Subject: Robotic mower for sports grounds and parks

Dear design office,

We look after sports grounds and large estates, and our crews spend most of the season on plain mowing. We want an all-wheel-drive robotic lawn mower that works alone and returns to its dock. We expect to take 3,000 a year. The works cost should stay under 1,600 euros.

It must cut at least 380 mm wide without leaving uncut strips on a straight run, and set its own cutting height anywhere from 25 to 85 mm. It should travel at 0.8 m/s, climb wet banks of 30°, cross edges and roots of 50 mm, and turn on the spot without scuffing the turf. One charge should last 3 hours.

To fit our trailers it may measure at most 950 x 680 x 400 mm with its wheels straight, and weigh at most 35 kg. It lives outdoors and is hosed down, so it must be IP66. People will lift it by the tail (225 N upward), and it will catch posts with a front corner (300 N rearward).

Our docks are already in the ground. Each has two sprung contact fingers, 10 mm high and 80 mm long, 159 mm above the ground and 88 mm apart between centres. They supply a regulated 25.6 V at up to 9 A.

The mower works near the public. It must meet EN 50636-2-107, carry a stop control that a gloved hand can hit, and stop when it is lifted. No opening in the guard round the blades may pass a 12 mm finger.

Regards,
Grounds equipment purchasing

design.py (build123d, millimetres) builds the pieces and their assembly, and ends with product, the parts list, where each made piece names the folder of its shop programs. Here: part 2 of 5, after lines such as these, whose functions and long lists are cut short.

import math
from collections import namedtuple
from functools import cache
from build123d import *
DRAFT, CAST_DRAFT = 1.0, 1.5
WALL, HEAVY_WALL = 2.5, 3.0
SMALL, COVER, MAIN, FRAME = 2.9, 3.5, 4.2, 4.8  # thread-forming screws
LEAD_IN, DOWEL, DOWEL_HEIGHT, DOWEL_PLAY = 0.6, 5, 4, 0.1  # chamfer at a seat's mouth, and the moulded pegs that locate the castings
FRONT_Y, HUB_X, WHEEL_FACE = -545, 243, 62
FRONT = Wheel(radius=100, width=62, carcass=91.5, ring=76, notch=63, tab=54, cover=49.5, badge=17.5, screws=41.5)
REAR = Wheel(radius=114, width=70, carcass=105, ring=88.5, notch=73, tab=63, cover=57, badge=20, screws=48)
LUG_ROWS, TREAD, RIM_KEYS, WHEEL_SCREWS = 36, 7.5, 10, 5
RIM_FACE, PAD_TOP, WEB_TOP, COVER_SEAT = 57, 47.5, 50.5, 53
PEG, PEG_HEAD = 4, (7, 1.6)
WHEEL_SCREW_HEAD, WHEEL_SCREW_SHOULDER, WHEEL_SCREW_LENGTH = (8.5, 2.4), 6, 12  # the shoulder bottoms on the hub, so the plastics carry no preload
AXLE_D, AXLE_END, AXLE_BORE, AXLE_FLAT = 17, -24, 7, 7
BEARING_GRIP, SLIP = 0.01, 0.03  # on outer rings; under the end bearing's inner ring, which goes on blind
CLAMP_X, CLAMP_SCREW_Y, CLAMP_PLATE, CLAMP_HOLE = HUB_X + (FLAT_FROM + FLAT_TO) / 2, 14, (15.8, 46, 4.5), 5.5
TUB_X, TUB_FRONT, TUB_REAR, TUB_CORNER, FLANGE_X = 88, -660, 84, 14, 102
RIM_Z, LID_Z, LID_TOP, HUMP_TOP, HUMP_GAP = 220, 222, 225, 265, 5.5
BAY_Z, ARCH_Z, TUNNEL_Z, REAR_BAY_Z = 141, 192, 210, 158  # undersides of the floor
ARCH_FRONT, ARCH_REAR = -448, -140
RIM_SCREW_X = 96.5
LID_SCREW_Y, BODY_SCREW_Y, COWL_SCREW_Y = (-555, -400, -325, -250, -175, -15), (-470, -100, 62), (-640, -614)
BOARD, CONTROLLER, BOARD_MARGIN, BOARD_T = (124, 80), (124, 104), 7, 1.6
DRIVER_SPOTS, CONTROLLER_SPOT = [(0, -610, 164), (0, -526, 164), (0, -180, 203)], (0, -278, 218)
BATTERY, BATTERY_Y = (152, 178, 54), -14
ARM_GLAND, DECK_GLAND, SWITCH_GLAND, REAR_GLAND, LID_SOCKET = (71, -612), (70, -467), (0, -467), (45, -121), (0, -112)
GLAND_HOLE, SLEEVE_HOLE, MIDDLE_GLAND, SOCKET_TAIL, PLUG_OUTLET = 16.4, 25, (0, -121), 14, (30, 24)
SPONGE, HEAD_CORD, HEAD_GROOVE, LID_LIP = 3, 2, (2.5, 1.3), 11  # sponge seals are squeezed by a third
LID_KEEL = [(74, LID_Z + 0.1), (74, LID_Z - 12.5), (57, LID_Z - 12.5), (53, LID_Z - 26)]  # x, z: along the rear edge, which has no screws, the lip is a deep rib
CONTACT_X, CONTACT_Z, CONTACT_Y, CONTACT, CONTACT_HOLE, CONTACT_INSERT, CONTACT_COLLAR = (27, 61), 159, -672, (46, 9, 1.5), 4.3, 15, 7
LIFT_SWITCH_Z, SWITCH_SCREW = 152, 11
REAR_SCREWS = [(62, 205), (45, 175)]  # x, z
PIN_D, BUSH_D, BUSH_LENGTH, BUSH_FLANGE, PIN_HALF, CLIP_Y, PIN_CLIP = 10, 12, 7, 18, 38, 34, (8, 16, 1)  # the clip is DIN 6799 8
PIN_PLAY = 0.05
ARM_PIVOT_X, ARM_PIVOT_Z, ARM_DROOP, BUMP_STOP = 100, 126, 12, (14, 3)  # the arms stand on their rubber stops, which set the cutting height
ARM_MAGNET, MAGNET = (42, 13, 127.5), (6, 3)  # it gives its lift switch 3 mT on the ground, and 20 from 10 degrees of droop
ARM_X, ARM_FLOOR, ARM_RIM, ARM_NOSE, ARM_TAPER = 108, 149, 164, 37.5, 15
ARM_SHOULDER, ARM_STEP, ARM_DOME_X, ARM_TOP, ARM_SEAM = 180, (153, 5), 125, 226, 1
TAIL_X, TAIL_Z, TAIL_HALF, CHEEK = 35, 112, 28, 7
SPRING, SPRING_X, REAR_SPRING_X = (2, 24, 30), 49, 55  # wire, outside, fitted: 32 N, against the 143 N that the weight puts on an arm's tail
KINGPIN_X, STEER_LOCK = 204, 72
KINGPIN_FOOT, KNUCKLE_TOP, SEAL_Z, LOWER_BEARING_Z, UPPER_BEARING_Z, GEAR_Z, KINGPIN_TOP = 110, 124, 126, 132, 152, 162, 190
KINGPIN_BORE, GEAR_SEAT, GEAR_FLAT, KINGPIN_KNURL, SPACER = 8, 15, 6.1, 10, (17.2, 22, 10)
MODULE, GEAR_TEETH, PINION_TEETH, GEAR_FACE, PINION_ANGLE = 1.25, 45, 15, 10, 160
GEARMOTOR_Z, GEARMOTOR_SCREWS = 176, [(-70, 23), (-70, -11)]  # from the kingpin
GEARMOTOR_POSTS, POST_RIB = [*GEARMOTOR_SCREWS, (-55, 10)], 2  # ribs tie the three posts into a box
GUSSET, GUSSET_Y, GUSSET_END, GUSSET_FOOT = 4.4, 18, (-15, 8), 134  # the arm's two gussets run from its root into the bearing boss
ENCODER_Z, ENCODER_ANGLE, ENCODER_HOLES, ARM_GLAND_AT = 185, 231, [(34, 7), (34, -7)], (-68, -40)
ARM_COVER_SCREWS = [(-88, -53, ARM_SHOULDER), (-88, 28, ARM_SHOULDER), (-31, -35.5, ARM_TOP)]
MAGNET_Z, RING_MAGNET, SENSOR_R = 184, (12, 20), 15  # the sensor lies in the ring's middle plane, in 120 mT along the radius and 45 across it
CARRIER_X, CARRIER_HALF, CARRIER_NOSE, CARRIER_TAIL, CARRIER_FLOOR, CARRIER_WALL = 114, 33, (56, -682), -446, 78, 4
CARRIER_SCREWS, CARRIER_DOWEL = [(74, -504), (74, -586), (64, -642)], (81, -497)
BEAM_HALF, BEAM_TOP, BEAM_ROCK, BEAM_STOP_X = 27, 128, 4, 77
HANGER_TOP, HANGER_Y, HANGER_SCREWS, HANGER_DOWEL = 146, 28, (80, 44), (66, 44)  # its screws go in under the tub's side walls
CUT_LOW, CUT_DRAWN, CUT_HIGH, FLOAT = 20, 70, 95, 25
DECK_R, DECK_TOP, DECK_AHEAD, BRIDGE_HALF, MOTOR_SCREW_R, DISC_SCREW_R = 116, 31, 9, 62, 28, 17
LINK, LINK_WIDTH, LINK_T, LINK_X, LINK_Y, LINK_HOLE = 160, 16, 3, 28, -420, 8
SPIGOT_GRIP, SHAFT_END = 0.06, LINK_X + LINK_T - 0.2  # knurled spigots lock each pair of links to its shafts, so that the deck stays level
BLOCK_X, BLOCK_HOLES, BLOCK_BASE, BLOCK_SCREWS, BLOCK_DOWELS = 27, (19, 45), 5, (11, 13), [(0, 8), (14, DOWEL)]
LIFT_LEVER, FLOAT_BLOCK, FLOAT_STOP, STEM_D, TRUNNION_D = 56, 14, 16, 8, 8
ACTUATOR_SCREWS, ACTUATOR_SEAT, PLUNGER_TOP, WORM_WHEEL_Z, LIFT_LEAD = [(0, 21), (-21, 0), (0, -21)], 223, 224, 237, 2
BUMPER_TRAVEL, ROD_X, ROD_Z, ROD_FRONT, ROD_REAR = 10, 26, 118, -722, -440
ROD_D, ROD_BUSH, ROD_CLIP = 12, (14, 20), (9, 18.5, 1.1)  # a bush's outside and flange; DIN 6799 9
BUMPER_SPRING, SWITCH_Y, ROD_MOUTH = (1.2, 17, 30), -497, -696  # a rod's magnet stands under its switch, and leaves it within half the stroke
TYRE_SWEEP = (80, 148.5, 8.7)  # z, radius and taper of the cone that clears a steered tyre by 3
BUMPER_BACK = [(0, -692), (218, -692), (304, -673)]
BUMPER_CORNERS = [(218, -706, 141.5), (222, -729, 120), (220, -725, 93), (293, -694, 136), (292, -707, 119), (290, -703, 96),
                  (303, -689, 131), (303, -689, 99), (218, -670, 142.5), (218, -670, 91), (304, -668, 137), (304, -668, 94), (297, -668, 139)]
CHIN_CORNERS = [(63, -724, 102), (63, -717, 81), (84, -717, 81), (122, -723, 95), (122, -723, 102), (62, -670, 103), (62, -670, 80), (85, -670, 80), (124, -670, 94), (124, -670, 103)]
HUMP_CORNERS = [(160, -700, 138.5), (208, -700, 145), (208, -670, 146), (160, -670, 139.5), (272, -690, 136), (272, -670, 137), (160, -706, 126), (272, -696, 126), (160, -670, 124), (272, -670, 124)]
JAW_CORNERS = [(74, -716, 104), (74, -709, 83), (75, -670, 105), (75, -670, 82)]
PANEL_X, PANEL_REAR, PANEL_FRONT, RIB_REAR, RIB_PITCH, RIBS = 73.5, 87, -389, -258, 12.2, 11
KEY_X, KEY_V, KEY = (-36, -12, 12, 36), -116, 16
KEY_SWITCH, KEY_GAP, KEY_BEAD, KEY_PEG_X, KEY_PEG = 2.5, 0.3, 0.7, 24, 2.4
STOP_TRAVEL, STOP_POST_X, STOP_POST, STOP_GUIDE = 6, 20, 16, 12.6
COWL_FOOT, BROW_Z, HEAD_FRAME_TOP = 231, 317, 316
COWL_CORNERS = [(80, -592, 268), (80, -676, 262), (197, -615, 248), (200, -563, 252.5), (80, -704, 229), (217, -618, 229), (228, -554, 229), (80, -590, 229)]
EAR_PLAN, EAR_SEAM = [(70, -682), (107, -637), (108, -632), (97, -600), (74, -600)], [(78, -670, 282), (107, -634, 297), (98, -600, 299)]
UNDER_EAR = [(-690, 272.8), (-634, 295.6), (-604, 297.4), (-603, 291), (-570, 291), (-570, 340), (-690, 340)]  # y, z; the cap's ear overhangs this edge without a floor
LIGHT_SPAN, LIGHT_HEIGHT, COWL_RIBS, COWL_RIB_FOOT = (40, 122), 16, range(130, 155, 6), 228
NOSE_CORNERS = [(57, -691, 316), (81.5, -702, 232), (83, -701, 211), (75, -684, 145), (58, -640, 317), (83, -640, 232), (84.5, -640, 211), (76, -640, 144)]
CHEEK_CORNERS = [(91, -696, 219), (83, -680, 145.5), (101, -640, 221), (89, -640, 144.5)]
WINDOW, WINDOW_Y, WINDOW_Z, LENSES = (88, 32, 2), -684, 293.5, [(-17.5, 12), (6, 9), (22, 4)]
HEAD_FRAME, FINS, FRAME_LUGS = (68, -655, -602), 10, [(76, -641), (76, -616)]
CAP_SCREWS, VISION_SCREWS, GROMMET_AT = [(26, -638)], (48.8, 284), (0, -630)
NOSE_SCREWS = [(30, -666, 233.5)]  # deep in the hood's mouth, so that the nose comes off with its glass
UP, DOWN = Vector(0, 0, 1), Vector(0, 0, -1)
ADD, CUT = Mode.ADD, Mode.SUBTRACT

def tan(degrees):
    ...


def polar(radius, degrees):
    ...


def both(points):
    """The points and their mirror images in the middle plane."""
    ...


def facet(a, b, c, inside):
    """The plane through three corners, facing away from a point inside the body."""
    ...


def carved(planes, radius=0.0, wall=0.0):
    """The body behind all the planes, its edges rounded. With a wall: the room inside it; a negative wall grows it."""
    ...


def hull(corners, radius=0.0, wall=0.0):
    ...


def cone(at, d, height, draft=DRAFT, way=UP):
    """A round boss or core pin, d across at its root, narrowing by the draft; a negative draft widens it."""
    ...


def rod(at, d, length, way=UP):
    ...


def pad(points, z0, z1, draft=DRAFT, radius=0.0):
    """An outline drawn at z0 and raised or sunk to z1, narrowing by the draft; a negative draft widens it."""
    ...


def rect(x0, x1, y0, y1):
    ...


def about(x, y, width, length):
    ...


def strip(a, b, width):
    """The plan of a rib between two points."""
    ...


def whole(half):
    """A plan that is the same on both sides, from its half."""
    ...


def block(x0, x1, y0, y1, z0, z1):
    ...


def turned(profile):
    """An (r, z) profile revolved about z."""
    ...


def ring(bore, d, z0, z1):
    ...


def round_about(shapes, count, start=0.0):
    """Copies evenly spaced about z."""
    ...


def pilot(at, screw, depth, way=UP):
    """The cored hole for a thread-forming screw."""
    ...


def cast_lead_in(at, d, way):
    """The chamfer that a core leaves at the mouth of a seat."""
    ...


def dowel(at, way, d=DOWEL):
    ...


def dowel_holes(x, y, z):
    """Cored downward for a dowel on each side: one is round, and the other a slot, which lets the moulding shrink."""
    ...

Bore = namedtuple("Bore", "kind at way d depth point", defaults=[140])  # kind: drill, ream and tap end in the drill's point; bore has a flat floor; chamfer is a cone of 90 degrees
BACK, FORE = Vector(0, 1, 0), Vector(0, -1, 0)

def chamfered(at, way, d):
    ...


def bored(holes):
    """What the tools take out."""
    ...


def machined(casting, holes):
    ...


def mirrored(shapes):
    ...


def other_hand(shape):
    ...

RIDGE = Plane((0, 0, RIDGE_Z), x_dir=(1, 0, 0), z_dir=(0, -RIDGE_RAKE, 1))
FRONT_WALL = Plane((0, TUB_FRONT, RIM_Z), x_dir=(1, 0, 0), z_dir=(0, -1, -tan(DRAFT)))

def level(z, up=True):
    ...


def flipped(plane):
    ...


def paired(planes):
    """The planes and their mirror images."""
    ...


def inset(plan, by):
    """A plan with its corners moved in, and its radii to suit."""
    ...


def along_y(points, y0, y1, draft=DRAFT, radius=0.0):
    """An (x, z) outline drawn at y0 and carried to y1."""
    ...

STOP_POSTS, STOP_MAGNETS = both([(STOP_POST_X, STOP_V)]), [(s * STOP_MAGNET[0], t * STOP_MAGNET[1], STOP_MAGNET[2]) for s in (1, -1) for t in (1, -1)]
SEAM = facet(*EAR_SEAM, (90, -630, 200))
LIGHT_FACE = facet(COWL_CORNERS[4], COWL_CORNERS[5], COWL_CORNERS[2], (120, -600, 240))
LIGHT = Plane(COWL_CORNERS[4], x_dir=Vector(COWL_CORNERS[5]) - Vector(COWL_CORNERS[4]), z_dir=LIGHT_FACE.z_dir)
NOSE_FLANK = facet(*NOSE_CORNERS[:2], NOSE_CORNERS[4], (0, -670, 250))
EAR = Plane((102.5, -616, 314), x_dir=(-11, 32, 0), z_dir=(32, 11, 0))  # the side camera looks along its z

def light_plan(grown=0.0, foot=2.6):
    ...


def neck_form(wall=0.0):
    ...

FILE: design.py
@cache
def make_cowl_left():
    a, b, c, d, e, f, g, h = COWL_CORNERS
    face = lambda *corners: facet(*corners, (130, -610, 238))
    planes = [face(a, c, d), LIGHT_FACE, face(c, f, g), face(d, g, h), level(200, False), Plane((75, 0, 0), z_dir=(-1, 0, 0))]
    bosses = [(RIM_SCREW_X, y, LID_TOP) for y in COWL_SCREW_Y]
    with BuildPart() as cowl:
        add([neck_form(), carved(planes, 4)])
        add([neck_form(WALL), carved(planes, 4, WALL)], mode=CUT)
        add(carved([level(COWL_FOOT, False), level(BROW_Z - 0.4), flipped(NOSE_FLANK.offset(0.5))]), mode=Mode.INTERSECT)
        add([Plane.YZ * pad(UNDER_EAR, 0, 130, 0) & carved([Plane((0, -676, 280), z_dir=(0, -1, -0.1))]), pad(rect(0, 82, -665, -560), COWL_FOOT - 1, 330, 4)], mode=CUT)
        add(LIGHT * pad([(x + 2.2 * (x > LIGHT_SPAN[1]), y - 4 * (y < 5)) for x, y in light_plan(0.2)], 2, -5, 0), mode=CUT)
        add([cone(p, 8.6, 45, -0.6) & carved([planes[0].offset(-1.2)]) for p in bosses])
        edge = Plane(e, x_dir=LIGHT.x_dir, z_dir=UP)
        add([edge * pad(rect(u - 0.6, u + 0.6, 5.6, 17), COWL_RIB_FOOT - e[2], 30, -0.5) & carved([p.offset(-1.2) for p in planes[:3]]) for u in COWL_RIBS])
        add([pilot(p, MAIN, 32) for p in bosses], mode=CUT)
    return cowl.part


@cache
def make_cowl_right():
    return other_hand(make_cowl_left())


@cache
def make_light_lens_left():
    with BuildPart() as lens:
        add(pad(light_plan(), -WALL, 0.6, 3, 1))
        add(pad([(x, y - 0.3) for x, y in light_plan(3)], -WALL - 1.5, -WALL, 3, 1))
    return lens.part


@cache
def make_light_lens_right():
    return other_hand(make_light_lens_left())


@cache
def make_head_cap():
    face = lambda a, b, c, inside=(0, -640, 320): facet(a, b, c, inside)
    planes = [level(344), face((0, -692, BROW_Z), (1, -692, BROW_Z), (0, -673, 333)), face((0, -594, BROW_Z), (1, -594, BROW_Z), (0, -599, 340)),
              *paired([face((66, -692, BROW_Z), (115, -645, 335), (105, -641, 344)), face((115, -645, 335), (101, -594, 336), (106, -641, 344))])]
    above = (0, -640, 380)
    valley = [face((0, -598, 338), (1, -598, 338), (0, -673, 332), above), *paired([face((58, -598, 338), (58, -673, 332), (90, -598, 345), above)])]
    lip = [level(BROW_Z, False), *paired([face((70, -600, BROW_Z), (70, -690, BROW_Z), (113, -645, 334), above)])]
    seats = [(x, y, HEAD_FRAME_TOP) for x, y in both(CAP_SCREWS)]
    room = lambda wall: (carved(planes, 3.5, wall) & block(-150, 150, -720, -570, 270 - wall, 350)).cut(carved(valley, 0, -wall))
    strip = [*EAR_PLAN, *reversed([(72, -675.5), (104.6, -636), (105.4, -632.2), (95.3, -602.5), (74, -602.5)])]
    with BuildPart() as cap:
        add(room(0))
        add(room(WALL), mode=CUT)
        add(carved(lip), mode=Mode.INTERSECT)
        ear = (pad(strip, 345, 275, 0.6) & room(1.2)).cut(carved([SEAM.offset(0.4)]), carved([Plane((0, -675.6, 280), z_dir=(0, 1, 0.1))]))
        ear = ear.cut(EAR * pad([(-13.6, -30), (13.6, -30), (12.6, 15), (-12.6, 15)], 4, -6, 0))
        add(mirrored([Compound(ear.solids())]))
        add([cone(p, 7.4, 17.5, -DRAFT) for p in seats])
        add([pilot(p, COVER, 16) for p in seats], mode=CUT)
    return cap.part


@cache
def make_nose():
    low = WINDOW_Z - WINDOW[1] / 2
    pocket = both([(46, WINDOW_Y, 311), (46, WINDOW_Y, low - 3), (73, -702.6, 229), (52, -705, 313), (74, -712, 228)])
    slot = both([(69, CONTACT_Y, 151), (69, CONTACT_Y, 171), (72, -710, 149), (72, -710, 178)])
    hood = both([(43, -684.6, 272), (70, -703, 231), (56, -703.5, 231), (44, -702.5, 239), (44, -670, 273), (71, -670, 227), (70.5, -703, 227)])
    mouth = both([(57, -707, 228.5), (45, -707, 238.5), (54, -699, 229.6), (44, -698, 237)])
    scoop = both([(76, -701.5, 213), (69.5, -686, 170), (77, -712, 214), (71.5, -712, 169)])
    dents = lambda wall: [hull(pocket, 0, -wall).cut(hull(hood, 0, wall)), *(hull(corners, 0, -wall) for corners in (mouth, slot, scoop))]
    outline = whole([(65, 230.5), (41, 269)])
    seam = along_y(inset(outline, -0.4), -680, -708, -0.6).cut(along_y(inset(outline, 0.4), -680, -708, 0.6), hull(hood, 0, 0.5)) & hull(hood, 0, -0.5)
    seats = both(NOSE_SCREWS)
    with BuildPart() as nose:
        add([hull(both(NOSE_CORNERS), 3.5), hull(both(CHEEK_CORNERS), 3.5)])
        add(hull(both(NOSE_CORNERS), 3.5, WALL).fuse(hull(both(CHEEK_CORNERS), 3.5, WALL)).cut(*dents(WALL)), mode=CUT)
        add([cone(p, 9.6, 32, -DRAFT, FORE) for p in seats])
        add([*dents(0), seam, *(cone((x, y - WALL, z), 6, 32, -0.6, FORE) for x, y, z in seats), *(rod(p, 3.4, 4, FORE) for p in seats)], mode=CUT)
        split(bisect_by=FRONT_WALL.offset(0.5))
        split(bisect_by=Plane.XZ.offset(659.4))
        add([along_y(about(0, WINDOW_Z, 60, 22), WINDOW_Y - 1, WINDOW_Y + 5, radius=3), along_y(about(0, 161, 40, 17), CONTACT_Y - 1, CONTACT_Y + 5, radius=2)], mode=CUT)
        add([rod((x, CONTACT_Y - 1, CONTACT_Z), CONTACT_COLLAR + 0.4, 5, BACK) for x, in both([(x,) for x in CONTACT_X])], mode=CUT)
    return nose.part


@cache
def bumper_moulding():
    back = pad([*reversed([(-x, y) for x, y in BUMPER_BACK[1:]]), *BUMPER_BACK[1:], (320, -673), (320, -600), (-320, -600), (-320, -673)], 60, 160, 0)
    beam = lambda wall: hull(both(BUMPER_CORNERS), 4, wall)
    chin = lambda wall: [*mirrored([hull(CHIN_CORNERS, 4, wall)]), hull(both(JAW_CORNERS), 4, wall)]
    humps = lambda wall: mirrored([hull(HUMP_CORNERS, 4, wall)])
    rib = lambda *plan: along_y(about(*plan), -690, -735, -0.6)
    foot, sweep, taper = TYRE_SWEEP
    with BuildPart() as bumper:
        add([beam(0), *chin(0), *humps(0)])
        add([beam(HEAVY_WALL), *chin(HEAVY_WALL), *humps(HEAVY_WALL)], mode=CUT)
        ribs = [rib(0, ROD_Z, 280, 1.8), *(rib(x, 119, 1.5, 60) for x in (140, -140, 200, -200, 255, -255))]
        bosses = [cone((x, ROD_MOUTH, ROD_Z), ROD_D + 6, 40, -0.6, FORE) for x in (ROD_X, -ROD_X)]
        skin = beam(1.5).fuse(*humps(1.5))
        add([*(part & skin for part in ribs + bosses), *(rib(x, 112, 1.5, 74) & beam(1.5).fuse(chin(1.5)[-1]) for x in (ROD_X, -ROD_X))])
        add([back, *(cone((x, -689, ROD_Z), ROD_BUSH[1] + 3, -689 - ROD_MOUTH, 5, FORE) for x in (ROD_X, -ROD_X))], mode=CUT)
        add(mirrored([cone((KINGPIN_X, FRONT_Y - BUMPER_TRAVEL, foot), 2 * sweep, 70, taper)]), mode=CUT)
        add([cone((x, ROD_MOUTH, ROD_Z), ROD_D - 0.5, ROD_MOUTH - ROD_FRONT, 0.5, FORE) for x in (ROD_X, -ROD_X)], mode=CUT)
        add([cone((x, ROD_FRONT + 1, ROD_Z - 1.5), 7.4, 4.4, 5, FORE) for x in (ROD_X, -ROD_X)], mode=CUT)
        split(bisect_by=Plane.XZ.offset(674))
    return bumper.part


ROD_SEATS = [Bore("drill", (x, ROD_MOUTH, ROD_Z), FORE, ROD_D - 0.1, ROD_MOUTH - ROD_FRONT, 118) for x in (ROD_X, -ROD_X)]  # for the knurled rods


@cache
def make_bumper():
    return machined(bumper_moulding(), ROD_SEATS)


# ---------------------------------------------------------------- wheels
def barrel_r(wheel, z):
    """The seat of the tyre on its rim."""
    return wheel.carcass - TREAD + (RIM_FACE - z) * tan(0.6)


def rim_keys(wheel, grown=0.0):
    inner = WHEEL_FACE - wheel.width
    return round_about([pad(about(barrel_r(wheel, inner), 0, 3 + grown, 6 + grown), inner - grown, RIM_FACE - 6 + grown, 0.6)], RIM_KEYS)


def tyre(wheel):
    inner, middle, r = WHEEL_FACE - wheel.width, WHEEL_FACE - wheel.width / 2, wheel.carcass

    tip = math.sqrt(wheel.radius ** 2 - 3.4 ** 2)

    def row(side):
        """A bar from one shoulder past the middle, with a notch between its shoulder block and its crown."""
        across = lambda share: middle + side * (share - 0.5) * (wheel.width - 1)
        bar = hull([(x, s * half, z) for s in (1, -1) for x, half, z in ((r - 4, 5.6, across(0)), (r - 4, 5.6, across(0.76)), (tip, 3.4, across(0.02)), (tip, 3.4, across(0.74)))])
        return bar.cut(hull([(x, y, across(0.27) + s * half) for s in (1, -1) for y in (9, -9) for x, half in ((tip - 3.2, 1.2), (tip + 1, 2.8))]))

    with BuildPart() as piece:
        with BuildSketch(Plane.XZ):
            with BuildLine():
                Polyline((r - 2.5, inner), (barrel_r(wheel, inner), inner), (barrel_r(wheel, RIM_FACE), RIM_FACE), (wheel.ring + 0.3, RIM_FACE), (wheel.ring + 0.3, WHEEL_FACE - 1),
                         (r - 6, WHEEL_FACE), (r - 2.5, WHEEL_FACE - 0.2))
                ThreePointArc((r - 2.5, WHEEL_FACE - 0.2), (r, middle), (r - 2.5, inner))
            make_face()
        revolve(axis=Axis.Z)
        add([*round_about([row(1)], LUG_ROWS // 2), *round_about([row(-1)], LUG_ROWS // 2, 360 / LUG_ROWS)])
        add(rim_keys(wheel, 0.2), mode=CUT)
    return piece.part


def rim(wheel):
    inner, step = WHEEL_FACE - wheel.width, wheel.notch + 3
    with BuildPart() as piece:
        add(turned([(13.1, PAD_TOP), (step + 1.2, PAD_TOP), (step + 7.2, RIM_FACE - 3), (barrel_r(wheel, RIM_FACE) - 3, RIM_FACE - 3), (barrel_r(wheel, inner) - 3, inner),
                    (barrel_r(wheel, inner), inner), (barrel_r(wheel, RIM_FACE), RIM_FACE), (step + 6, RIM_FACE), (step, WEB_TOP), (13.1, WEB_TOP)]))
        add(rim_keys(wheel))
        outer = barrel_r(wheel, RIM_FACE) - 1
        gusset = Face(Wire.make_polygon([(x, -2, z) for x, z in ((58, PAD_TOP + 1), (step + 0.8, PAD_TOP + 1), (step + 6.8, RIM_FACE - 2), (outer, RIM_FACE - 2), (outer, inner + 14), (outer - 5, inner + 14))]))
        add(round_about([Solid.extrude(gusset, (0, 4, 0)) & pad(rect(50, 110, -1.15, 1.15), RIM_FACE, inner, 0.5)], RIM_KEYS, 18))
        with PolarLocations(wheel.screws, WHEEL_SCREWS):
            Hole(WHEEL_SCREW_SHOULDER / 2 + 0.1)
        with PolarLocations(peg_r(wheel), WHEEL_SCREWS, 180):
            Hole(PEG / 2)
    return piece.part


def peg_r(wheel):
    return wheel.notch - 2


def ring_underside(wheel):
    return [(wheel.tab, 51.5), (wheel.notch, 56.4), (wheel.ring - 5.3, 59.5), (wheel.ring - 2.6, 58.8), (wheel.ring - 2.5, RIM_FACE)]


def trim_ring(wheel, staked=True):
    """Its five pegs are staked behind the rim; before that they are plain, with the same volume."""
    r, notch, tab = wheel.ring, wheel.notch, wheel.tab
    (head, high), radius = PEG_HEAD, lambda z: (PEG - 0.12) / 2 - (WEB_TOP - z) * tan(0.6)
    tip = PAD_TOP - high * (head / 2 / radius(PAD_TOP - 3)) ** 2
    end = [(0, PAD_TOP - high), (head / 2, PAD_TOP - high), (head / 2, PAD_TOP), (radius(PAD_TOP), PAD_TOP)] if staked else [(0, tip), (radius(tip), tip)]
    peg = turned([*end, (radius(WEB_TOP + 0.1), WEB_TOP + 0.1), (0, WEB_TOP + 0.1)]).moved(Location((peg_r(wheel), 0)))
    gap = [polar(20, -17), polar(notch + 5, -17), polar(notch + 5, 17), polar(20, 17)]
    with BuildPart() as piece:
        add(turned([(r, RIM_FACE), (r, RIM_FACE + 1.6), (r - 0.2, 60.8), (r - 5, WHEEL_FACE), (notch, 59), (tab + 0.1, 54), *ring_underside(wheel)]))
        add(round_about([pad(gap, 50, 63, -3) & cone((0, 0, 50), 2 * notch - 1.6, 13, -3)], WHEEL_SCREWS), mode=CUT)
        add(round_about([peg, cone((peg_r(wheel), 0, WEB_TOP), 5, 8, -DRAFT) & turned([(tab, 50), (r, 50), (r, 59), (notch, 57.7), (tab, 52.7)])], WHEEL_SCREWS, 180))
    return piece.part


def hub_cover(wheel):
    r, crown = wheel.cover, wheel.screws - 3
    with BuildPart() as piece:
        add(turned([(r, WEB_TOP), (r - 0.3, 55), (crown, 58.6), (wheel.badge + 0.6, 60), (wheel.badge, 59.2), (0, 59.2), (0, 57), (wheel.badge, 57), (crown - 0.4, 56.2), (r - 2.4, 53.2), (r - 2.2, WEB_TOP)]))
        add(round_about([cone((wheel.screws, 0, WEB_TOP), 12.6, 8.2, -DRAFT) & turned([(0, 40), (r - 1, 40), (r - 1, 54.6), (crown, 57.6), (0, 58)])], WHEEL_SCREWS))
        add(round_about([cone((wheel.screws, 0, COVER_SEAT), WHEEL_SCREW_HEAD[0] + 0.6, 8, -3), rod((wheel.screws, 0, 49), WHEEL_SCREW_SHOULDER + 0.2, 5)], WHEEL_SCREWS), mode=CUT)
    return piece.part


def make_front_tyre():
    return tyre(FRONT)


def make_rear_tyre():
    return tyre(REAR)


def make_front_rim():
    return rim(FRONT)


def make_rear_rim():
    return rim(REAR)


def make_front_ring():
    return trim_ring(FRONT)


def make_rear_ring():
    return trim_ring(REAR)


def make_front_hub_cover():
    return hub_cover(FRONT)


def make_rear_hub_cover():
    return hub_cover(REAR)


# ---------------------------------------------------------------- steering covers; x and y from the kingpin
def arm_plan(x=ARM_X, nose=ARM_NOSE):
    """The steering housing from above: a round nose about the kingpin, a straight rear edge and a tapered front edge."""
    inner = x - KINGPIN_X
    front = lambda at: -nose / math.cos(math.radians(ARM_TAPER)) + at * tan(ARM_TAPER)
    return [(inner, front(inner), 6), (nose, front(nose), nose - 1), (nose, nose, nose - 1), (inner, nose, 6)]


@cache
def make_arm_cover_left():
    def form(wall):
        x, rise = ARM_STEP[0] - KINGPIN_X, ARM_STEP[1]
        inboard = carved([level(ARM_SHOULDER, False), Plane((x, 0, ARM_SHOULDER), z_dir=(1, 0, -1))], 0, -wall)
        base = pad(inset(arm_plan(), wall), ARM_RIM - wall / 10, ARM_SHOULDER + rise - wall, 7).cut(inboard)
        dome = pad(inset(arm_plan(ARM_DOME_X - 2, ARM_NOSE - 3), wall), ARM_RIM + 5, ARM_TOP, 2)
        roof = [level(ARM_TOP), facet((-80, 0, 203), (-80, 1, 203), (-61, 0, ARM_TOP), (0, 0, 180)), facet((33, 0, 217), (33, 1, 217), (26, 0, ARM_TOP), (0, 0, 180)),
                facet((0, 33, 219), (1, 33, 219), (0, 26, ARM_TOP), (0, 0, 180))]
        return base.fuse(dome & carved(roof, 5, wall))

    with BuildPart() as cover:
        add(form(0))
        add(form(WALL), mode=CUT)
        add([rod((x, y, z - 4), 4, 5) for x, y, z in ARM_COVER_SCREWS], mode=CUT)
        split(bisect_by=level(ARM_RIM + ARM_SEAM))
    return cover.part


@cache
def make_arm_cover_right():
    return other_hand(make_arm_cover_left())


# ---------------------------------------------------------------- axle seats
def saddle_groove(x0, x1, z):
    """The seat of a wheel axle along x, open downward."""
    r = AXLE_D / 2
    a, b = (Vector(x0, s * polar(r, 8)[0], z + polar(r, 8)[1]) for s in (1, -1))
    c, d = (Vector(x0, s * (a.Y + 20 * tan(8)), a.Z - 20) for s in (1, -1))
    rim = Wire([Edge.make_three_point_arc(a, (x0, 0, z + r), b), Edge.make_line(b, d), Edge.make_line(d, c), Edge.make_line(c, a)])
    return Solid.extrude(Face(rim), (x1 - x0, 0, 0))


def cored(holes):
    """Tapered leads that the tap drill opens."""
    return [cone(Vector(h.at) - Vector(h.way), h.d - 1, h.depth + 2, 2, h.way) for h in holes if h.kind == "tap"]


def clamp_holes(x, z):
    return [Bore("tap", (x, s * CLAMP_SCREW_Y, z - AXLE_FLAT + 0.3), UP, 5, 11.5) for s in (1, -1)]

# ---------------------------------------------------------------- tub and lid
def tub_form(wall):
    plan = inset([(*p, TUB_CORNER) for p in rect(-TUB_X, TUB_X, TUB_FRONT, TUB_REAR)], wall)
    arch = pad(rect(-120, 120, ARCH_FRONT - wall, ARCH_REAR + wall), ARCH_Z + wall, 120, -2)
    tunnel = pad(rect(-38 - wall, 38 + wall, -345 - wall, -232 + wall), TUNNEL_Z + wall, ARCH_Z - 2, -2, 6 + wall)
    return pad(plan, RIM_Z, BAY_Z + wall).cut(arch, tunnel, block(-120, 120, -200, 120, 120, REAR_BAY_Z + wall))


def corners(x, y):
    return [(s * x, t * y) for s in (1, -1) for t in (1, -1)]


def board_fixings(size):
    return corners(size[0] / 2 - BOARD_MARGIN, size[1] / 2 - BOARD_MARGIN)


BOARD_SCREWS = [(x + u, y + v, z) for (x, y, z), size in (*((spot, BOARD) for spot in DRIVER_SPOTS), (CONTROLLER_SPOT, CONTROLLER)) for u, v in board_fixings(size)]
LIFT_Y, LINK_Z = LINK_Y + LIFT_LEVER, [ARCH_Z - z for z in BLOCK_HOLES]


def link_angle(cut):
    """How far the links hang below the level at a cutting height."""
    return math.degrees(math.asin((LINK_Z[1] - BLOCK_HOLES[0] - DECK_TOP - cut) / LINK))


def lift_z(cut):
    """The height of the float block at a cutting height."""
    return LINK_Z[0] - LIFT_LEVER * tan(link_angle(cut))


LIFT_Z, FLOAT_STROKE = lift_z(CUT_DRAWN), round(lift_z(CUT_DRAWN + FLOAT) - lift_z(CUT_DRAWN), 1)
PLUNGER_FOOT = LIFT_Z - FLOAT_BLOCK / 2 - FLOAT_STOP
DECK_Y = LINK_Y + polar(LINK, link_angle(CUT_DRAWN))[0] - DECK_AHEAD
SWITCH_SCREWS = both([(ROD_X + s * SWITCH_SCREW, SWITCH_Y) for s in (1, -1)])
LIFT_SWITCH = ARM_PIVOT_X - polar(ARM_PIVOT_X - ARM_MAGNET[0], ARM_DROOP)[0], FRONT_Y + ARM_MAGNET[1]  # over the magnet of an arm that hangs
LIFT_SWITCH_SCREWS = both([(LIFT_SWITCH[0], LIFT_SWITCH[1] + s * SWITCH_SCREW) for s in (1, -1)])
# The low vent stands over the deck's left dome, and the left rear hub's lead leaves by the middle gland
TUB_GLANDS = [(piece, (*p, z)) for piece, spots, z in (("Gland 4.5+3", both([ARM_GLAND]), BAY_Z), ("Gland 5.5", both([DECK_GLAND]), BAY_Z), ("Gland 2.5+2.5", [SWITCH_GLAND], BAY_Z),
                                                       ("Gland 4.5", [MIDDLE_GLAND, (-REAR_GLAND[0], REAR_GLAND[1])], REAR_BAY_Z), ("Vent", [REAR_GLAND], REAR_BAY_Z)) for p in spots]
BEAM_STOP_Z = REAR.radius + (BEAM_STOP_X + 4) * tan(BEAM_ROCK) + (BEAM_TOP + BUMP_STOP[1] - REAR.radius) / math.cos(math.radians(BEAM_ROCK))


@cache
def tub_moulding():
    """The tub as its two halves form it, without what the side cores add."""
    wall = HEAVY_WALL
    floor = lambda x, y: BAY_Z if y < ARCH_FRONT else TUNNEL_Z if x == 0 and y > LIFT_Y else ARCH_Z if y < ARCH_REAR else REAR_BAY_Z
    from_below = [*((x, y, BAY_Z, FRAME) for x, y in both(CARRIER_SCREWS)), *((x, LINK_Y + y, ARCH_Z, FRAME) for x, y in corners(*BLOCK_SCREWS)), *((x, y, BAY_Z, COVER) for x, y in SWITCH_SCREWS)]
    from_above = [*((*p, SMALL) for p in BOARD_SCREWS), *((x, LIFT_Y + y, ACTUATOR_SEAT, COVER) for x, y in ACTUATOR_SCREWS), *((*p, LIFT_SWITCH_Z, COVER) for p in LIFT_SWITCH_SCREWS)]
    (side_x, _), (_, front_y), (hanger_x, hanger_y) = *ACTUATOR_SCREWS[1:], HANGER_SCREWS
    rim = both([(RIM_SCREW_X, y) for y in LID_SCREW_Y])
    seat = REAR_BAY_Z + wall
    with BuildPart() as tub:
        add([tub_form(0), pad(rect(-FLANGE_X, FLANGE_X, TUB_FRONT + 13, TUB_REAR - 14), RIM_Z, RIM_Z - wall, radius=4)])
        add(tub_form(wall), mode=CUT)
        add([cone((x, y, z + 1), 2 * d + 0.6, 15 if d == FRAME else 10.5) for x, y, z, d in from_below])
        add([cone((x, y, z), 2 * d + 0.4, z - floor(x, y) - 1, -0.6, DOWN) for x, y, z, d in from_above])
        add([pad(plan, ARCH_Z + 1, ARCH_Z + 15) for plan in (about(0, LIFT_Y + front_y, 2 * TUB_X - 3, 2.4), about(side_x, LIFT_Y - 2, 2.4, 38))])  # ribs under the lift actuator
        add([*(dowel((*p, BAY_Z), DOWN) for p in both([CARRIER_DOWEL])), *(dowel((x, LINK_Y, ARCH_Z), DOWN, d) for x, d in BLOCK_DOWELS)])
        add([cone((x, y, RIM_Z - 1), 9, 14, DRAFT, DOWN) for x, y in rim])
        add([cone((x, y, HANGER_TOP), 10, 13, -DRAFT) for x, y in corners(*HANGER_SCREWS)])
        add([shape for p in both([HANGER_DOWEL]) for shape in (cone((*p, HANGER_TOP), DOWEL + 1.5, 13, -DRAFT), dowel((*p, HANGER_TOP), DOWN))])
        add(mirrored([pad(about(hanger_x, 0, 2.4, 2 * hanger_y), REAR_BAY_Z + 1, HANGER_TOP + 2), pad(rect(HANGER_DOWEL[0], hanger_x, hanger_y - 1.2, hanger_y + 1.2), REAR_BAY_Z + 1, HANGER_TOP + 2)]))
        add([cone((x, 0, BEAM_STOP_Z), 11.5, REAR_BAY_Z + 1 - BEAM_STOP_Z, -DRAFT) for x in (BEAM_STOP_X, -BEAM_STOP_X)])
        add([cone((x, 0, REAR_BAY_Z + 1), 18, 5, 3, DOWN).cut(cone((x, 0, REAR_BAY_Z), 13, 5, -3, DOWN)) for x in (REAR_SPRING_X, -REAR_SPRING_X)])
        add([pad(about(s * (BATTERY[0] / 2 + 1.6), BATTERY_Y + y, 2.4, 30), seat - 1, seat + 10) for s in (1, -1) for y in (-60, 60)])
        add([pad(about(0, BATTERY_Y + s * (BATTERY[1] / 2 + 1.6), 40, 2.4), seat - 1, seat + 10) for s in (1, -1)])
        add([*(pilot((x, y, z), d, 13 if d == FRAME else 8.5) for x, y, z, d in from_below), *(pilot((x, y, z), d, min(z - floor(x, y) - 2.5, 28), DOWN) for x, y, z, d in from_above),
             *(pilot((x, y, RIM_Z), MAIN, 12.5, DOWN) for x, y in rim), *(pilot((x, y, HANGER_TOP), FRAME, 12.5) for x, y in corners(*HANGER_SCREWS)),
             *(cone((x, 0, BEAM_STOP_Z + wall), 6, 25, -DRAFT) for x in (BEAM_STOP_X, -BEAM_STOP_X)),
             *(cone((*p, seat), 3.2, seat - HANGER_TOP - 2, DRAFT, DOWN) for p in both([HANGER_DOWEL])), cone((0, LINK_Y, ARCH_Z + wall), 4, wall + 1.5, DRAFT, DOWN)], mode=CUT)
        add([*(rod((x, y, z - 1), GLAND_HOLE, 5) for _, (x, y, z) in TUB_GLANDS), rod((0, LIFT_Y, ARCH_Z - 1), SLEEVE_HOLE, 5),
             *(rod((x, y, RIM_Z - 4), 4.8, 5) for x, y in both([(RIM_SCREW_X, y) for y in (*BODY_SCREW_Y, *COWL_SCREW_Y)])),
             *(cone((x, y, RIM_Z - 4), 9, 4 - WALL + 0.1, 3) for x, y in both([(RIM_SCREW_X, BODY_SCREW_Y[2])]))], mode=CUT)
    return tub.part


CONTACT_STUDS = [(x, CONTACT_Y + WALL, CONTACT_Z) for x, in both([(x,) for x in CONTACT_X])]
CONTACT_PINS = [rod((x, y - 1, z), 5, 20, BACK) for x, y, z in CONTACT_STUDS]
REAR_PINS = [rod((x, TUB_REAR - 5.5, z), 4, 60, BACK) for x, z in both(REAR_SCREWS)]


@cache
def make_tub():
    with BuildPart() as tub:
        add(tub_moulding())
        add([cone(p, 10, 12, -DRAFT, BACK) for p in CONTACT_STUDS])
        add([*CONTACT_PINS, *REAR_PINS], mode=CUT)
    return tub.part


def tub_rim(by):
    return inset([(*p, TUB_CORNER) for p in rect(-TUB_X, TUB_X, TUB_FRONT, TUB_REAR)], by)


def head_seal_line(by=0.0):
    """The middle of the camera frame's foot."""
    half, front, rear = HEAD_FRAME
    return inset([(*p, 8) for p in rect(-half, half, front, rear)], HEAVY_WALL / 2 + by)


@cache
def make_lid():
    wall, hump = HEAVY_WALL, [(*p, 14) for p in rect(-77, 77, -462, -88)]
    screws = both([(RIM_SCREW_X, y) for y in (*LID_SCREW_Y, *BODY_SCREW_Y, *COWL_SCREW_Y)])
    roof = lambda below: carved([RIDGE.offset(-HUMP_GAP - below)])
    with BuildPart() as lid:
        add([pad(tub_rim(0), LID_Z, LID_TOP, 0), pad(rect(-FLANGE_X, FLANGE_X, TUB_FRONT + 13, TUB_REAR - 14), LID_Z, LID_TOP, 0, 4), pad(hump, LID_Z + 1, HUMP_TOP, 3) & roof(0)])
        add(pad(inset(hump, wall), LID_Z - 0.1, HUMP_TOP - wall, 3) & roof(wall), mode=CUT)
        add(pad(tub_rim(3.4), LID_Z + 0.1, LID_Z - LID_LIP, 1.2).cut(pad(tub_rim(5.7), LID_Z + 0.2, LID_Z - LID_LIP - 1, -1.2)))
        add(pad(rect(-80, 80, TUB_REAR - 6.4, TUB_REAR - 3.4), LID_Z + 0.1, LID_KEEL[-1][1] - 1, 1.2) & along_y(whole(LID_KEEL), TUB_REAR, 0, 0))
        add([cone((x, y, LID_Z + 0.1), 9, LID_Z - RIM_Z + 0.1, 3, DOWN) for x, y in screws])
        add([*(cone((x, y, LID_TOP + 1), 4.9, 7, DRAFT, DOWN) for x, y in screws), *(rod((x, y, LID_Z - 1), 4.5, 5) for x, y in both(FRAME_LUGS))], mode=CUT)
        add([rod((*LID_SOCKET, HUMP_TOP - 4), GLAND_HOLE, 5), pad(rect(-34, 34, -646, -612), LID_Z - 1, LID_TOP + 1, 0, 6)], mode=CUT)
        half, floor = HEAD_GROOVE[0] / 2, LID_TOP - HEAD_GROOVE[1]
        add(pad(head_seal_line(-half), floor, LID_TOP + 1, -3).cut(pad(head_seal_line(half), floor, LID_TOP + 1, 3)), mode=CUT)
    return lid.part


@cache
def make_contact():
    with BuildPart() as contact:
        with BuildSketch():
            RectangleRounded(*CONTACT[:2], 2)
            with GridLocations(CONTACT_X[1] - CONTACT_X[0], 1, 2, 1):
                Circle(CONTACT_HOLE / 2, mode=CUT)
        extrude(amount=CONTACT[2])
    return contact.part


def board(plan, holes, d=3.2, windows=()):
    with BuildPart() as piece:
        with BuildSketch():
            Polygon(*plan, align=None)
            with Locations(*holes):
                Circle(d / 2, mode=CUT)
            for x, y, across in windows:
                with Locations((x, y)):
                    Circle(across / 2, mode=CUT)
        extrude(amount=BOARD_T)
    return piece.part


PANEL_BOARD_WINDOWS = [*((*p, STOP_GUIDE + 1.4) for p in STOP_POSTS), *both([(KEY_PEG_X, KEY_V, KEY_PEG)])]


# ---------------------------------------------------------------- camera frame
FINNED_WALL = Plane((0, HEAD_FRAME[2], LID_TOP), x_dir=(-1, 0, 0), z_dir=(0, 1, tan(CAST_DRAFT)))
VISION = FINNED_WALL.location * Location((0, VISION_SCREWS[1] - LID_TOP, -HEAVY_WALL))
EARS = [EAR, Plane((-EAR.origin.X, EAR.origin.Y, EAR.origin.Z), x_dir=(EAR.x_dir.X, -EAR.x_dir.Y, 0), z_dir=(-EAR.z_dir.X, EAR.z_dir.Y, 0))]
CAMERA_SCREWS, EAR_SCREW_DEPTHS = [(8, -646), (-8, -646)], (46, 55)
EAR_SCREWS = [[tuple(ear.from_local_coords((0, 0, -depth)))[:2] for depth in EAR_SCREW_DEPTHS] for ear in EARS]
FRAME_HOLES = [*(Bore("tap", (x, y, HEAD_FRAME_TOP), DOWN, 3, 7.3) for x, y in (*CAMERA_SCREWS, *EAR_SCREWS[0], *EAR_SCREWS[1])),
               *(Bore("drill", (x, y, HEAD_FRAME_TOP), DOWN, 4, 6) for x, y in both(CAP_SCREWS)), *(Bore("tap", (x, y, LID_TOP), UP, 4, 10.5) for x, y in both(FRAME_LUGS)),
               *(Bore("drill", tuple((VISION * Location((s * VISION_SCREWS[0], 0, HEAVY_WALL))).position), -FINNED_WALL.z_dir, 3.4, 4) for s in (1, -1)),
               *(Bore("tap", p, BACK, 3, 8) for p in both(NOSE_SCREWS))]


@cache
def camera_frame_casting():
    half, front, rear = HEAD_FRAME
    plan = [(*p, 8) for p in rect(-half, half, front, rear)]
    fin_edge = facet((0, rear + 16, LID_TOP), (1, rear + 16, LID_TOP), (0, rear + 6, HEAD_FRAME_TOP), (0, front, 270))
    with BuildPart() as frame:
        add(pad(plan, LID_TOP, HEAD_FRAME_TOP, CAST_DRAFT))
        add([pad(about((k - (FINS - 1) / 2) * RIB_PITCH, rear + 5, 4.6, 24), LID_TOP, HEAD_FRAME_TOP - 1, 0.8) & carved([fin_edge]) for k in range(FINS)])
        add([pad(about(x - math.copysign(3, x), y, 16, 10), LID_TOP, LID_TOP + 9, CAST_DRAFT, 4) for x, y in both(FRAME_LUGS)])
        add([pad(rect(x - 4.5, x + 4.5, y - (z - LID_TOP - 4.5) * tan(DRAFT) + 0.15, front + 2), LID_TOP, z + 4.5) for x, y, z in both(NOSE_SCREWS)])
        add([pad(inset(plan, HEAVY_WALL), LID_TOP, HEAD_FRAME_TOP - 5, CAST_DRAFT), cone((*GROMMET_AT, HEAD_FRAME_TOP - 5), 14.3, 5, CAST_DRAFT)], mode=CUT)
        add([cone((x, y, HEAD_FRAME_TOP - 4), 7.4, 6.5, 2, DOWN) for x, y in (*CAMERA_SCREWS, *EAR_SCREWS[0], *EAR_SCREWS[1])])  # keep these threads blind
    return frame.part


@cache
def make_camera_frame():
    return machined(camera_frame_casting(), FRAME_HOLES)


# ---------------------------------------------------------------- front suspension and steering; x and y from the kingpin
PIVOT = ARM_PIVOT_X - KINGPIN_X
ENCODER_SCREWS = [tuple(Vector(p).rotate(Axis.Z, ENCODER_ANGLE))[:2] for p in ENCODER_HOLES]
PINION_AT = polar(MODULE * (GEAR_TEETH + PINION_TEETH) / 2, PINION_ANGLE)
CHEEK_Y = TAIL_HALF - (ARM_RIM - ARM_PIVOT_Z) * tan(CAST_DRAFT)
TAIL_TIP = ARM_PIVOT_Z + (BAY_Z - ARM_PIVOT_Z - (ARM_PIVOT_X - TAIL_X - 1) * math.sin(math.radians(ARM_DROOP))) / math.cos(math.radians(ARM_DROOP))
TAIL_SPIGOT = TAIL_Z - 3
BUMP_POST = TAIL_SPIGOT - BUMP_STOP[1]
ARM_HOLES = [Bore("bore", (0, 0, GEAR_Z - 1), DOWN, 35 - BEARING_GRIP, GEAR_Z - 1 - UPPER_BEARING_Z), Bore("bore", (0, 0, SEAL_Z), UP, 35 - BEARING_GRIP, LOWER_BEARING_Z + 10 - SEAL_Z),
             *(Bore("tap", (x, y, GEARMOTOR_Z), DOWN, 4, 9.5) for x, y in GEARMOTOR_SCREWS), *(Bore("tap", (x, y, ENCODER_Z), DOWN, 3, 7.5) for x, y in ENCODER_SCREWS),
             Bore("ream", (PIVOT, -CHEEK_Y, ARM_PIVOT_Z), BACK, BUSH_D, 2 * CHEEK_Y + 1), *(chamfered((PIVOT, s * CHEEK_Y, ARM_PIVOT_Z), FORE * s, BUSH_D) for s in (1, -1))]


@cache
def arm_casting():
    tip, root, floor, magnet = TAIL_X - KINGPIN_X, ARM_X - KINGPIN_X, ARM_FLOOR + HEAVY_WALL, Vector(ARM_MAGNET) - (KINGPIN_X, 0, 0)
    side = [(tip - 5, 100), (tip - 5, TAIL_TIP), (tip + 1, TAIL_TIP), (PIVOT - 9, 136), (root - 1, ARM_RIM + 1), (root + 8, ARM_RIM + 1), (root + 8, 100)]
    gusset = [(root + 2, TAIL_Z + 2), (root + 2, ARM_FLOOR + 1), (0, ARM_FLOOR + 1), (0, GUSSET_FOOT), (root + 5, TAIL_Z + 2)]
    with BuildPart() as arm:
        add([pad(arm_plan(), ARM_RIM, ARM_FLOOR, CAST_DRAFT), pad(rect(tip, root + 4, -TAIL_HALF, TAIL_HALF), ARM_RIM, TAIL_Z, CAST_DRAFT, 3) & along_y(side, 40, -40, 0)])
        add([pad(strip((root, s * GUSSET_Y), (GUSSET_END[0], s * GUSSET_END[1]), GUSSET), ARM_FLOOR + 1, TAIL_Z, CAST_DRAFT) & along_y(gusset, 40, -40, 0) for s in (1, -1)])
        add([pad(inset(arm_plan(), HEAVY_WALL), ARM_RIM + 1, floor, 2), pad(rect(tip - 9, root - 0.3, CHEEK - TAIL_HALF + 0.4, TAIL_HALF - CHEEK - 0.4), ARM_RIM, TAIL_Z + 4, CAST_DRAFT)], mode=CUT)
        add([cone((0, 0, floor - 1), 43, GEAR_Z - floor, 2), cone((0, 0, floor - 1), 43, floor - 1 - SEAL_Z, CAST_DRAFT, DOWN)])
        add([cone((x, y, z - WALL), 7, z - WALL - floor + 1, -0.8, DOWN) for x, y, z in ARM_COVER_SCREWS])
        add([*(cone((x, y, GEARMOTOR_Z), 8, 25, -CAST_DRAFT, DOWN) for x, y in GEARMOTOR_POSTS), *(cone((x, y, ENCODER_Z), 6, 34, -CAST_DRAFT, DOWN) for x, y in ENCODER_SCREWS)])
        add(pad(inset(GEARMOTOR_POSTS, -POST_RIB / 2), GEARMOTOR_Z, floor - 1, -2, 1).cut(pad(inset(GEARMOTOR_POSTS, POST_RIB / 2), GEARMOTOR_Z, floor - 2, 2, 3.5)))
        add([pad(about(x - 3.2, y, 6.4, 8), ARM_RIM, floor - 1, -CAST_DRAFT) for x, y, _ in ARM_COVER_SCREWS[:2]])
        add([cone((SPRING_X - KINGPIN_X, 0, TAIL_Z + 1), 18.5, TAIL_Z + 1 - TAIL_SPIGOT, 3, DOWN), cone(magnet, 10, magnet.Z - TAIL_Z - 3, -CAST_DRAFT, DOWN)])
        add([rod(magnet, MAGNET[0] + 0.2, MAGNET[1], DOWN), cast_lead_in((0, 0, GEAR_Z - 1), 35, DOWN), cast_lead_in((0, 0, SEAL_Z), 35, UP)], mode=CUT)
        add([cone((0, 0, GEAR_Z), 34.2, 9.5, 2, DOWN), cone((0, 0, SEAL_Z - 1), 34.2, 16.5, 2), cone((0, 0, 155), 31, 15, 2, DOWN), rod((*ARM_GLAND_AT, ARM_FLOOR - 1), GLAND_HOLE, 5)], mode=CUT)
        add([pilot((x, y, z - WALL), COVER, 8.5, DOWN) for x, y, z in ARM_COVER_SCREWS], mode=CUT)
    return arm.part


@cache
def make_arm_left():
    return machined(arm_casting(), ARM_HOLES)


@cache
def make_arm_right():
    return other_hand(make_arm_left())


KNUCKLE_FOOT = FRONT.radius - AXLE_FLAT + 0.3
KNUCKLE_HOLES = [Bore("bore", (0, 0, KNUCKLE_TOP), DOWN, 20, KNUCKLE_TOP - KINGPIN_FOOT + 1), *clamp_holes(CLAMP_X - KINGPIN_X, FRONT.radius)]


@cache
def knuckle_casting():
    end = HUB_X - KINGPIN_X - 4
    with BuildPart() as knuckle:
        add([pad([(-16, -16, 15), (16, -16, 0), (16, 16, 0), (-16, 16, 15)], KNUCKLE_FOOT, KINGPIN_FOOT + 3, CAST_DRAFT), cone((0, 0, KINGPIN_FOOT), 30, KNUCKLE_TOP - KINGPIN_FOOT, CAST_DRAFT),
             pad(rect(14, end, -19.5, 19.5), KNUCKLE_FOOT, KINGPIN_FOOT + 3.5, CAST_DRAFT, 4)])
        add([pad([(-12, -12, 11), (19, -12, 3), (19, 12, 3), (-12, 12, 11)], KNUCKLE_FOOT - 1, KINGPIN_FOOT - 0.5, 2.5), cone((0, 0, KNUCKLE_TOP + 1), 19.4, 17, 2, DOWN),
             cast_lead_in((0, 0, KNUCKLE_TOP), 20, DOWN), saddle_groove(12, end + 1, FRONT.radius), *cored(KNUCKLE_HOLES)], mode=CUT)
    return knuckle.part


@cache
def make_knuckle():
    return machined(knuckle_casting(), KNUCKLE_HOLES)


NUT_Z = GEAR_Z + GEAR_FACE
KINGPIN = [(9.5, KINGPIN_FOOT), (10.02, KINGPIN_FOOT + 1), (10.02, LOWER_BEARING_Z), (8.5, LOWER_BEARING_Z), (8.5, GEAR_Z - 1), (8, GEAR_Z - 0.3), (GEAR_SEAT / 2 - 0.03, GEAR_Z - 0.3),
           (GEAR_SEAT / 2 - 0.03, NUT_Z - 1.5), (7, NUT_Z - 1.5), (7, MAGNET_Z - 0.8), (6.2, MAGNET_Z), (5.98, MAGNET_Z), (5.98, KINGPIN_TOP - 0.4), (5.6, KINGPIN_TOP)]
KINGPIN_RELIEF = (6, NUT_Z - 1.5, NUT_Z + 1)


@cache
def make_kingpin():
    with BuildPart() as kingpin:
        with BuildSketch(Plane.XZ):
            Polygon((KINGPIN_BORE / 2, KINGPIN_FOOT), *KINGPIN, (KINGPIN_BORE / 2, KINGPIN_TOP), align=None)
        revolve(axis=Axis.Z)
        add([ring(2 * KINGPIN_RELIEF[0], 20, *KINGPIN_RELIEF[1:]), block(GEAR_FLAT - 0.03, 12, -10, 10, GEAR_Z - 0.3, KINGPIN_TOP)], mode=CUT)
    return kingpin.part


@cache
def make_kingpin_spacer():
    """It stands between the inner rings, so that the nut's force passes the balls by."""
    bore, outside, length = SPACER
    with BuildPart() as spacer:
        with BuildSketch():
            Circle(outside / 2)
            Circle(bore / 2, mode=CUT)
        extrude(amount=length)
    return spacer.part


def gear_outline(teeth, backlash=0.14):
    """Involute teeth of 20 degrees; a tooth stands on the x axis."""
    pitch = MODULE * teeth / 2
    base, tip, root = pitch * math.cos(math.radians(20)), pitch + MODULE * 0.95, pitch - 1.25 * MODULE
    involute = lambda r: math.degrees(math.tan(a := math.acos(min(base / r, 1))) - a)
    half = lambda r: math.degrees((math.pi * MODULE / 2 - backlash) / 2 / pitch) + involute(pitch) - involute(r)
    low = max(base, root + 0.3)
    flank = [(r, half(r)) for r in (low, (low + tip) / 2, tip)]
    edges = []
    for k in range(teeth):
        at = lambda r, a: polar(r, k * 360 / teeth + a)
        foot = half(low) + 0.3
        edges += [Edge.make_line(at(root, -foot), at(low, -half(low))), Edge.make_three_point_arc(*(at(r, -a) for r, a in flank)), Edge.make_line(at(tip, -half(tip)), at(tip, half(tip))),
                  Edge.make_three_point_arc(*(at(r, a) for r, a in flank[::-1])), Edge.make_line(at(low, half(low)), at(root, foot)), Edge.make_line(at(root, foot), at(root, 360 / teeth - foot))]
    return Face(Wire(edges))


def flatted(d, flat):
    """A round with one flat, toward +x."""
    y = math.sqrt(d * d / 4 - flat * flat)
    return Face(Wire([Edge.make_three_point_arc((flat, y), (-d / 2, 0), (flat, -y)), Edge.make_line((flat, -y), (flat, y))]))


GEAR_HUB = (21.5, 1)  # bears on the inner ring only
GEAR_SHAPES = {"gear": (GEAR_TEETH, GEAR_SEAT, GEAR_FLAT), "pinion": (PINION_TEETH, 8, 3.5)}
SHAFT_PLAY = 0.06  # for the retaining compound


def gear(teeth, bore, flat):
    with BuildPart() as piece:
        extrude(gear_outline(teeth), amount=GEAR_FACE, dir=UP)
        extrude(flatted(bore, flat), amount=GEAR_FACE, dir=UP, mode=CUT)
    return piece.part


def carrier_wall(y, z):
    """Where a wall of the carrier that stands at y on top lies at a height."""
    return y + math.copysign((BAY_Z - z) * tan(CAST_DRAFT), FRONT_Y - y)


CARRIER_ENDS = [(CARRIER_NOSE[1], BACK), (CARRIER_TAIL, FORE)]
CARRIER_HOLES = [*(Bore("ream", (x, FRONT_Y - CARRIER_HALF, ARM_PIVOT_Z), BACK, PIN_D, 2 * CARRIER_HALF + 1) for x in (ARM_PIVOT_X, -ARM_PIVOT_X)),
                 *(chamfered((x, carrier_wall(FRONT_Y + CARRIER_HALF, ARM_PIVOT_Z), ARM_PIVOT_Z), FORE, PIN_D) for x in (ARM_PIVOT_X, -ARM_PIVOT_X)),
                 *(Bore("ream", (x, y, ROD_Z), way, ROD_BUSH[0], 6.5) for x in (ROD_X, -ROD_X) for y, way in CARRIER_ENDS),
                 *(chamfered((x, carrier_wall(y, ROD_Z), ROD_Z), way, ROD_BUSH[0]) for x in (ROD_X, -ROD_X) for y, way in CARRIER_ENDS)]


@cache
def carrier_casting():
    """A cross: its arms hold the suspension, and its nose and tail the bumper's bushes, 228 apart."""
    def form(wall):
        cross = inset([(*p, 7) for p in about(0, FRONT_Y, 2 * CARRIER_X, 2 * CARRIER_HALF)], wall)
        trunk = inset([(*p, 12) for p in rect(-CARRIER_NOSE[0], CARRIER_NOSE[0], CARRIER_NOSE[1], CARRIER_TAIL)], wall)
        return [pad(cross, BAY_Z, CARRIER_FLOOR + wall, CAST_DRAFT), pad(trunk, BAY_Z, ROD_Z - 16 + wall, CAST_DRAFT)]

    posts = [(x, FRONT_Y) for x in (SPRING_X, -SPRING_X)]
    with BuildPart() as carrier:
        add([*form(0), *(pad(about(x, y, 26, 26) if abs(x) > 70 else about(x - math.copysign(3, x), y, 22, 16), BAY_Z, BAY_Z - 5, CAST_DRAFT, 6) for x, y in both(CARRIER_SCREWS))])
        add([*form(CARRIER_WALL), *mirrored([pad(about(CARRIER_X, FRONT_Y, 40, 2 * (CARRIER_HALF - CARRIER_WALL)), BAY_Z, 102, CAST_DRAFT)])], mode=CUT)
        add([cone((*p, BUMP_POST), 17, BUMP_POST - CARRIER_FLOOR - 1, -CAST_DRAFT, DOWN) for p in posts])
        add([*(cone((*p, BUMP_POST - 3.5), 10, 30, -2, DOWN) for p in posts), *(cone((x, y, BAY_Z + 1), 5.9, 7, 2, DOWN) for x, y in both(CARRIER_SCREWS)), *dowel_holes(*CARRIER_DOWEL, BAY_Z),
             *(cone((x, FRONT_Y, CARRIER_FLOOR + 5), 12, 6, 3, DOWN) for x in (0, 85, -85)),
             pad(rect(-20, 20, SWITCH_Y - 6, SWITCH_GLAND[1] + 10), ROD_Z - 10, ROD_Z - 17, 3, 6)], mode=CUT)  # drains, and a window for the switches' leads
    return carrier.part


@cache
def make_carrier():
    return machined(carrier_casting(), CARRIER_HOLES)


def pin_profile(start, end, d=PIN_D):
    r = d / 2 - PIN_PLAY / 2
    return [(r - LEAD_IN, start), (r, start + LEAD_IN), (r, end - LEAD_IN), (r - LEAD_IN, end)]


def pin(start, end, clips=(), holes=(), d=PIN_D, clip=PIN_CLIP):
    """A plain pin with grooves for E-clips DIN 6799, each from its z."""
    with BuildPart() as piece:
        with BuildSketch(Plane.XZ):
            Polygon((0, start), *pin_profile(start, end, d), (0, end), align=None)
        revolve(axis=Axis.Z)
        add([*(ring(clip[0], d + 2, z - 0.025, z + clip[2] + 0.025) for z in clips), *bored(holes)], mode=CUT)
    return piece.part


PIVOT_CLIPS = (-CLIP_Y, CLIP_Y - 1)
FRONT_BUSH_Y, REAR_BUSH_Y = (carrier_wall(y, ROD_Z + ROD_BUSH[1] / 2) for y, _ in CARRIER_ENDS)  # where the flanges meet the drafted walls
BUMPER_SEAT_Y = carrier_wall(CARRIER_TAIL - CARRIER_WALL, ROD_Z - BUMPER_SPRING[1] / 2)
ROD_LENGTH, ROD_CLIPS = ROD_REAR - ROD_FRONT, (BUMPER_SEAT_Y - BUMPER_SPRING[2] - ROD_CLIP[2] - ROD_FRONT, REAR_BUSH_Y + 1 - ROD_FRONT)
ROD_MAGNET_TOP = 5  # from the axis; under the rod's skin, so that it passes the bushes
ROD_HOLES = [Bore("drill", (ROD_D / 2, 0, SWITCH_Y - ROD_FRONT), (-1, 0, 0), MAGNET[0] + 0.1, ROD_D / 2 - ROD_MAGNET_TOP + MAGNET[1])]
SHAFT_HOLES = [Bore("tap", (0, 0, s * SHAFT_END), UP * -s, 5, 13.3) for s in (1, -1)]
SPIGOT_R, JOURNAL_R = (LINK_HOLE + SPIGOT_GRIP) / 2, PIN_D / 2 - PIN_PLAY / 2
SHAFT_PROFILE = [(SPIGOT_R - 0.3, SHAFT_END), (SPIGOT_R, SHAFT_END - 0.5), (SPIGOT_R, LINK_X), (JOURNAL_R - 0.3, LINK_X), (JOURNAL_R, LINK_X - 0.6)]  # one end

# ---------------------------------------------------------------- rear beam
BEAM_END, BEAM_FOOT = HUB_X - 4, 98
BEAM_CHEEK_Y = BEAM_HALF + (BEAM_TOP - REAR.radius + 9) * tan(CAST_DRAFT)
BEAM_HOLES = [*clamp_holes(CLAMP_X, REAR.radius), *clamp_holes(-CLAMP_X, REAR.radius), Bore("ream", (0, -BEAM_CHEEK_Y, REAR.radius), BACK, BUSH_D, 2 * BEAM_CHEEK_Y + 1),
              *(chamfered((0, s * (BEAM_HALF + (BEAM_TOP - REAR.radius) * tan(CAST_DRAFT)), REAR.radius), FORE * s, BUSH_D) for s in (1, -1))]
HANGER_HOLES = [Bore("ream", (0, HANGER_Y + 5, REAR.radius), FORE, PIN_D, 2 * HANGER_Y + 12), chamfered((0, HANGER_Y + 4.8, REAR.radius), FORE, PIN_D)]

@cache
def beam_casting():
    plan, low = whole([(BEAM_END, -19, 3), (BEAM_END, 19, 3), (190, BEAM_HALF, 0)]), REAR.radius - AXLE_FLAT + 0.3
    plan = [(190, -BEAM_HALF, 0), *plan, (-190, -BEAM_HALF, 0)]
    side = whole([(120, BEAM_FOOT), (205, low), (250, low), (250, 140)])
    cells = [[(12, -20.5, 3), (108, -23.5, 3), (108, 23.5, 3), (12, 20.5, 3)], [(111.5, -23.5, 3), (190, -23.5, 0), (222, -18, 3), (222, 18, 3), (190, 23.5, 0), (111.5, 23.5, 3)]]
    with BuildPart() as beam:
        add(pad(plan, BEAM_TOP, BEAM_FOOT, -CAST_DRAFT) & along_y(side, 40, -40, 0))
        add([*mirrored([pad(cell, BEAM_TOP - 4, 90, -CAST_DRAFT) for cell in cells]), pad(about(0, 0, 250, 39), BEAM_TOP - 4, 90, -CAST_DRAFT, 3) & block(-100, 100, -30, 30, 80, 130)], mode=CUT)
        add([*mirrored([saddle_groove(215, 245, REAR.radius), saddle_groove(100, 120, REAR.radius)]), *cored(BEAM_HOLES)], mode=CUT)
        add([pad(about(x, y, 24, 24), BEAM_TOP - 5, BEAM_TOP + 1, -8, 3) for x, y in corners(BEAM_END - 1, 20.5)], mode=CUT)
        add([cone((x, 0, BEAM_TOP - 1), 18, 5, 3).cut(cone((x, 0, BEAM_TOP), 12, 5, -3)) for x in (REAR_SPRING_X, -REAR_SPRING_X)])
    return beam.part


@cache
def make_rear_beam():
    return machined(beam_casting(), BEAM_HOLES)
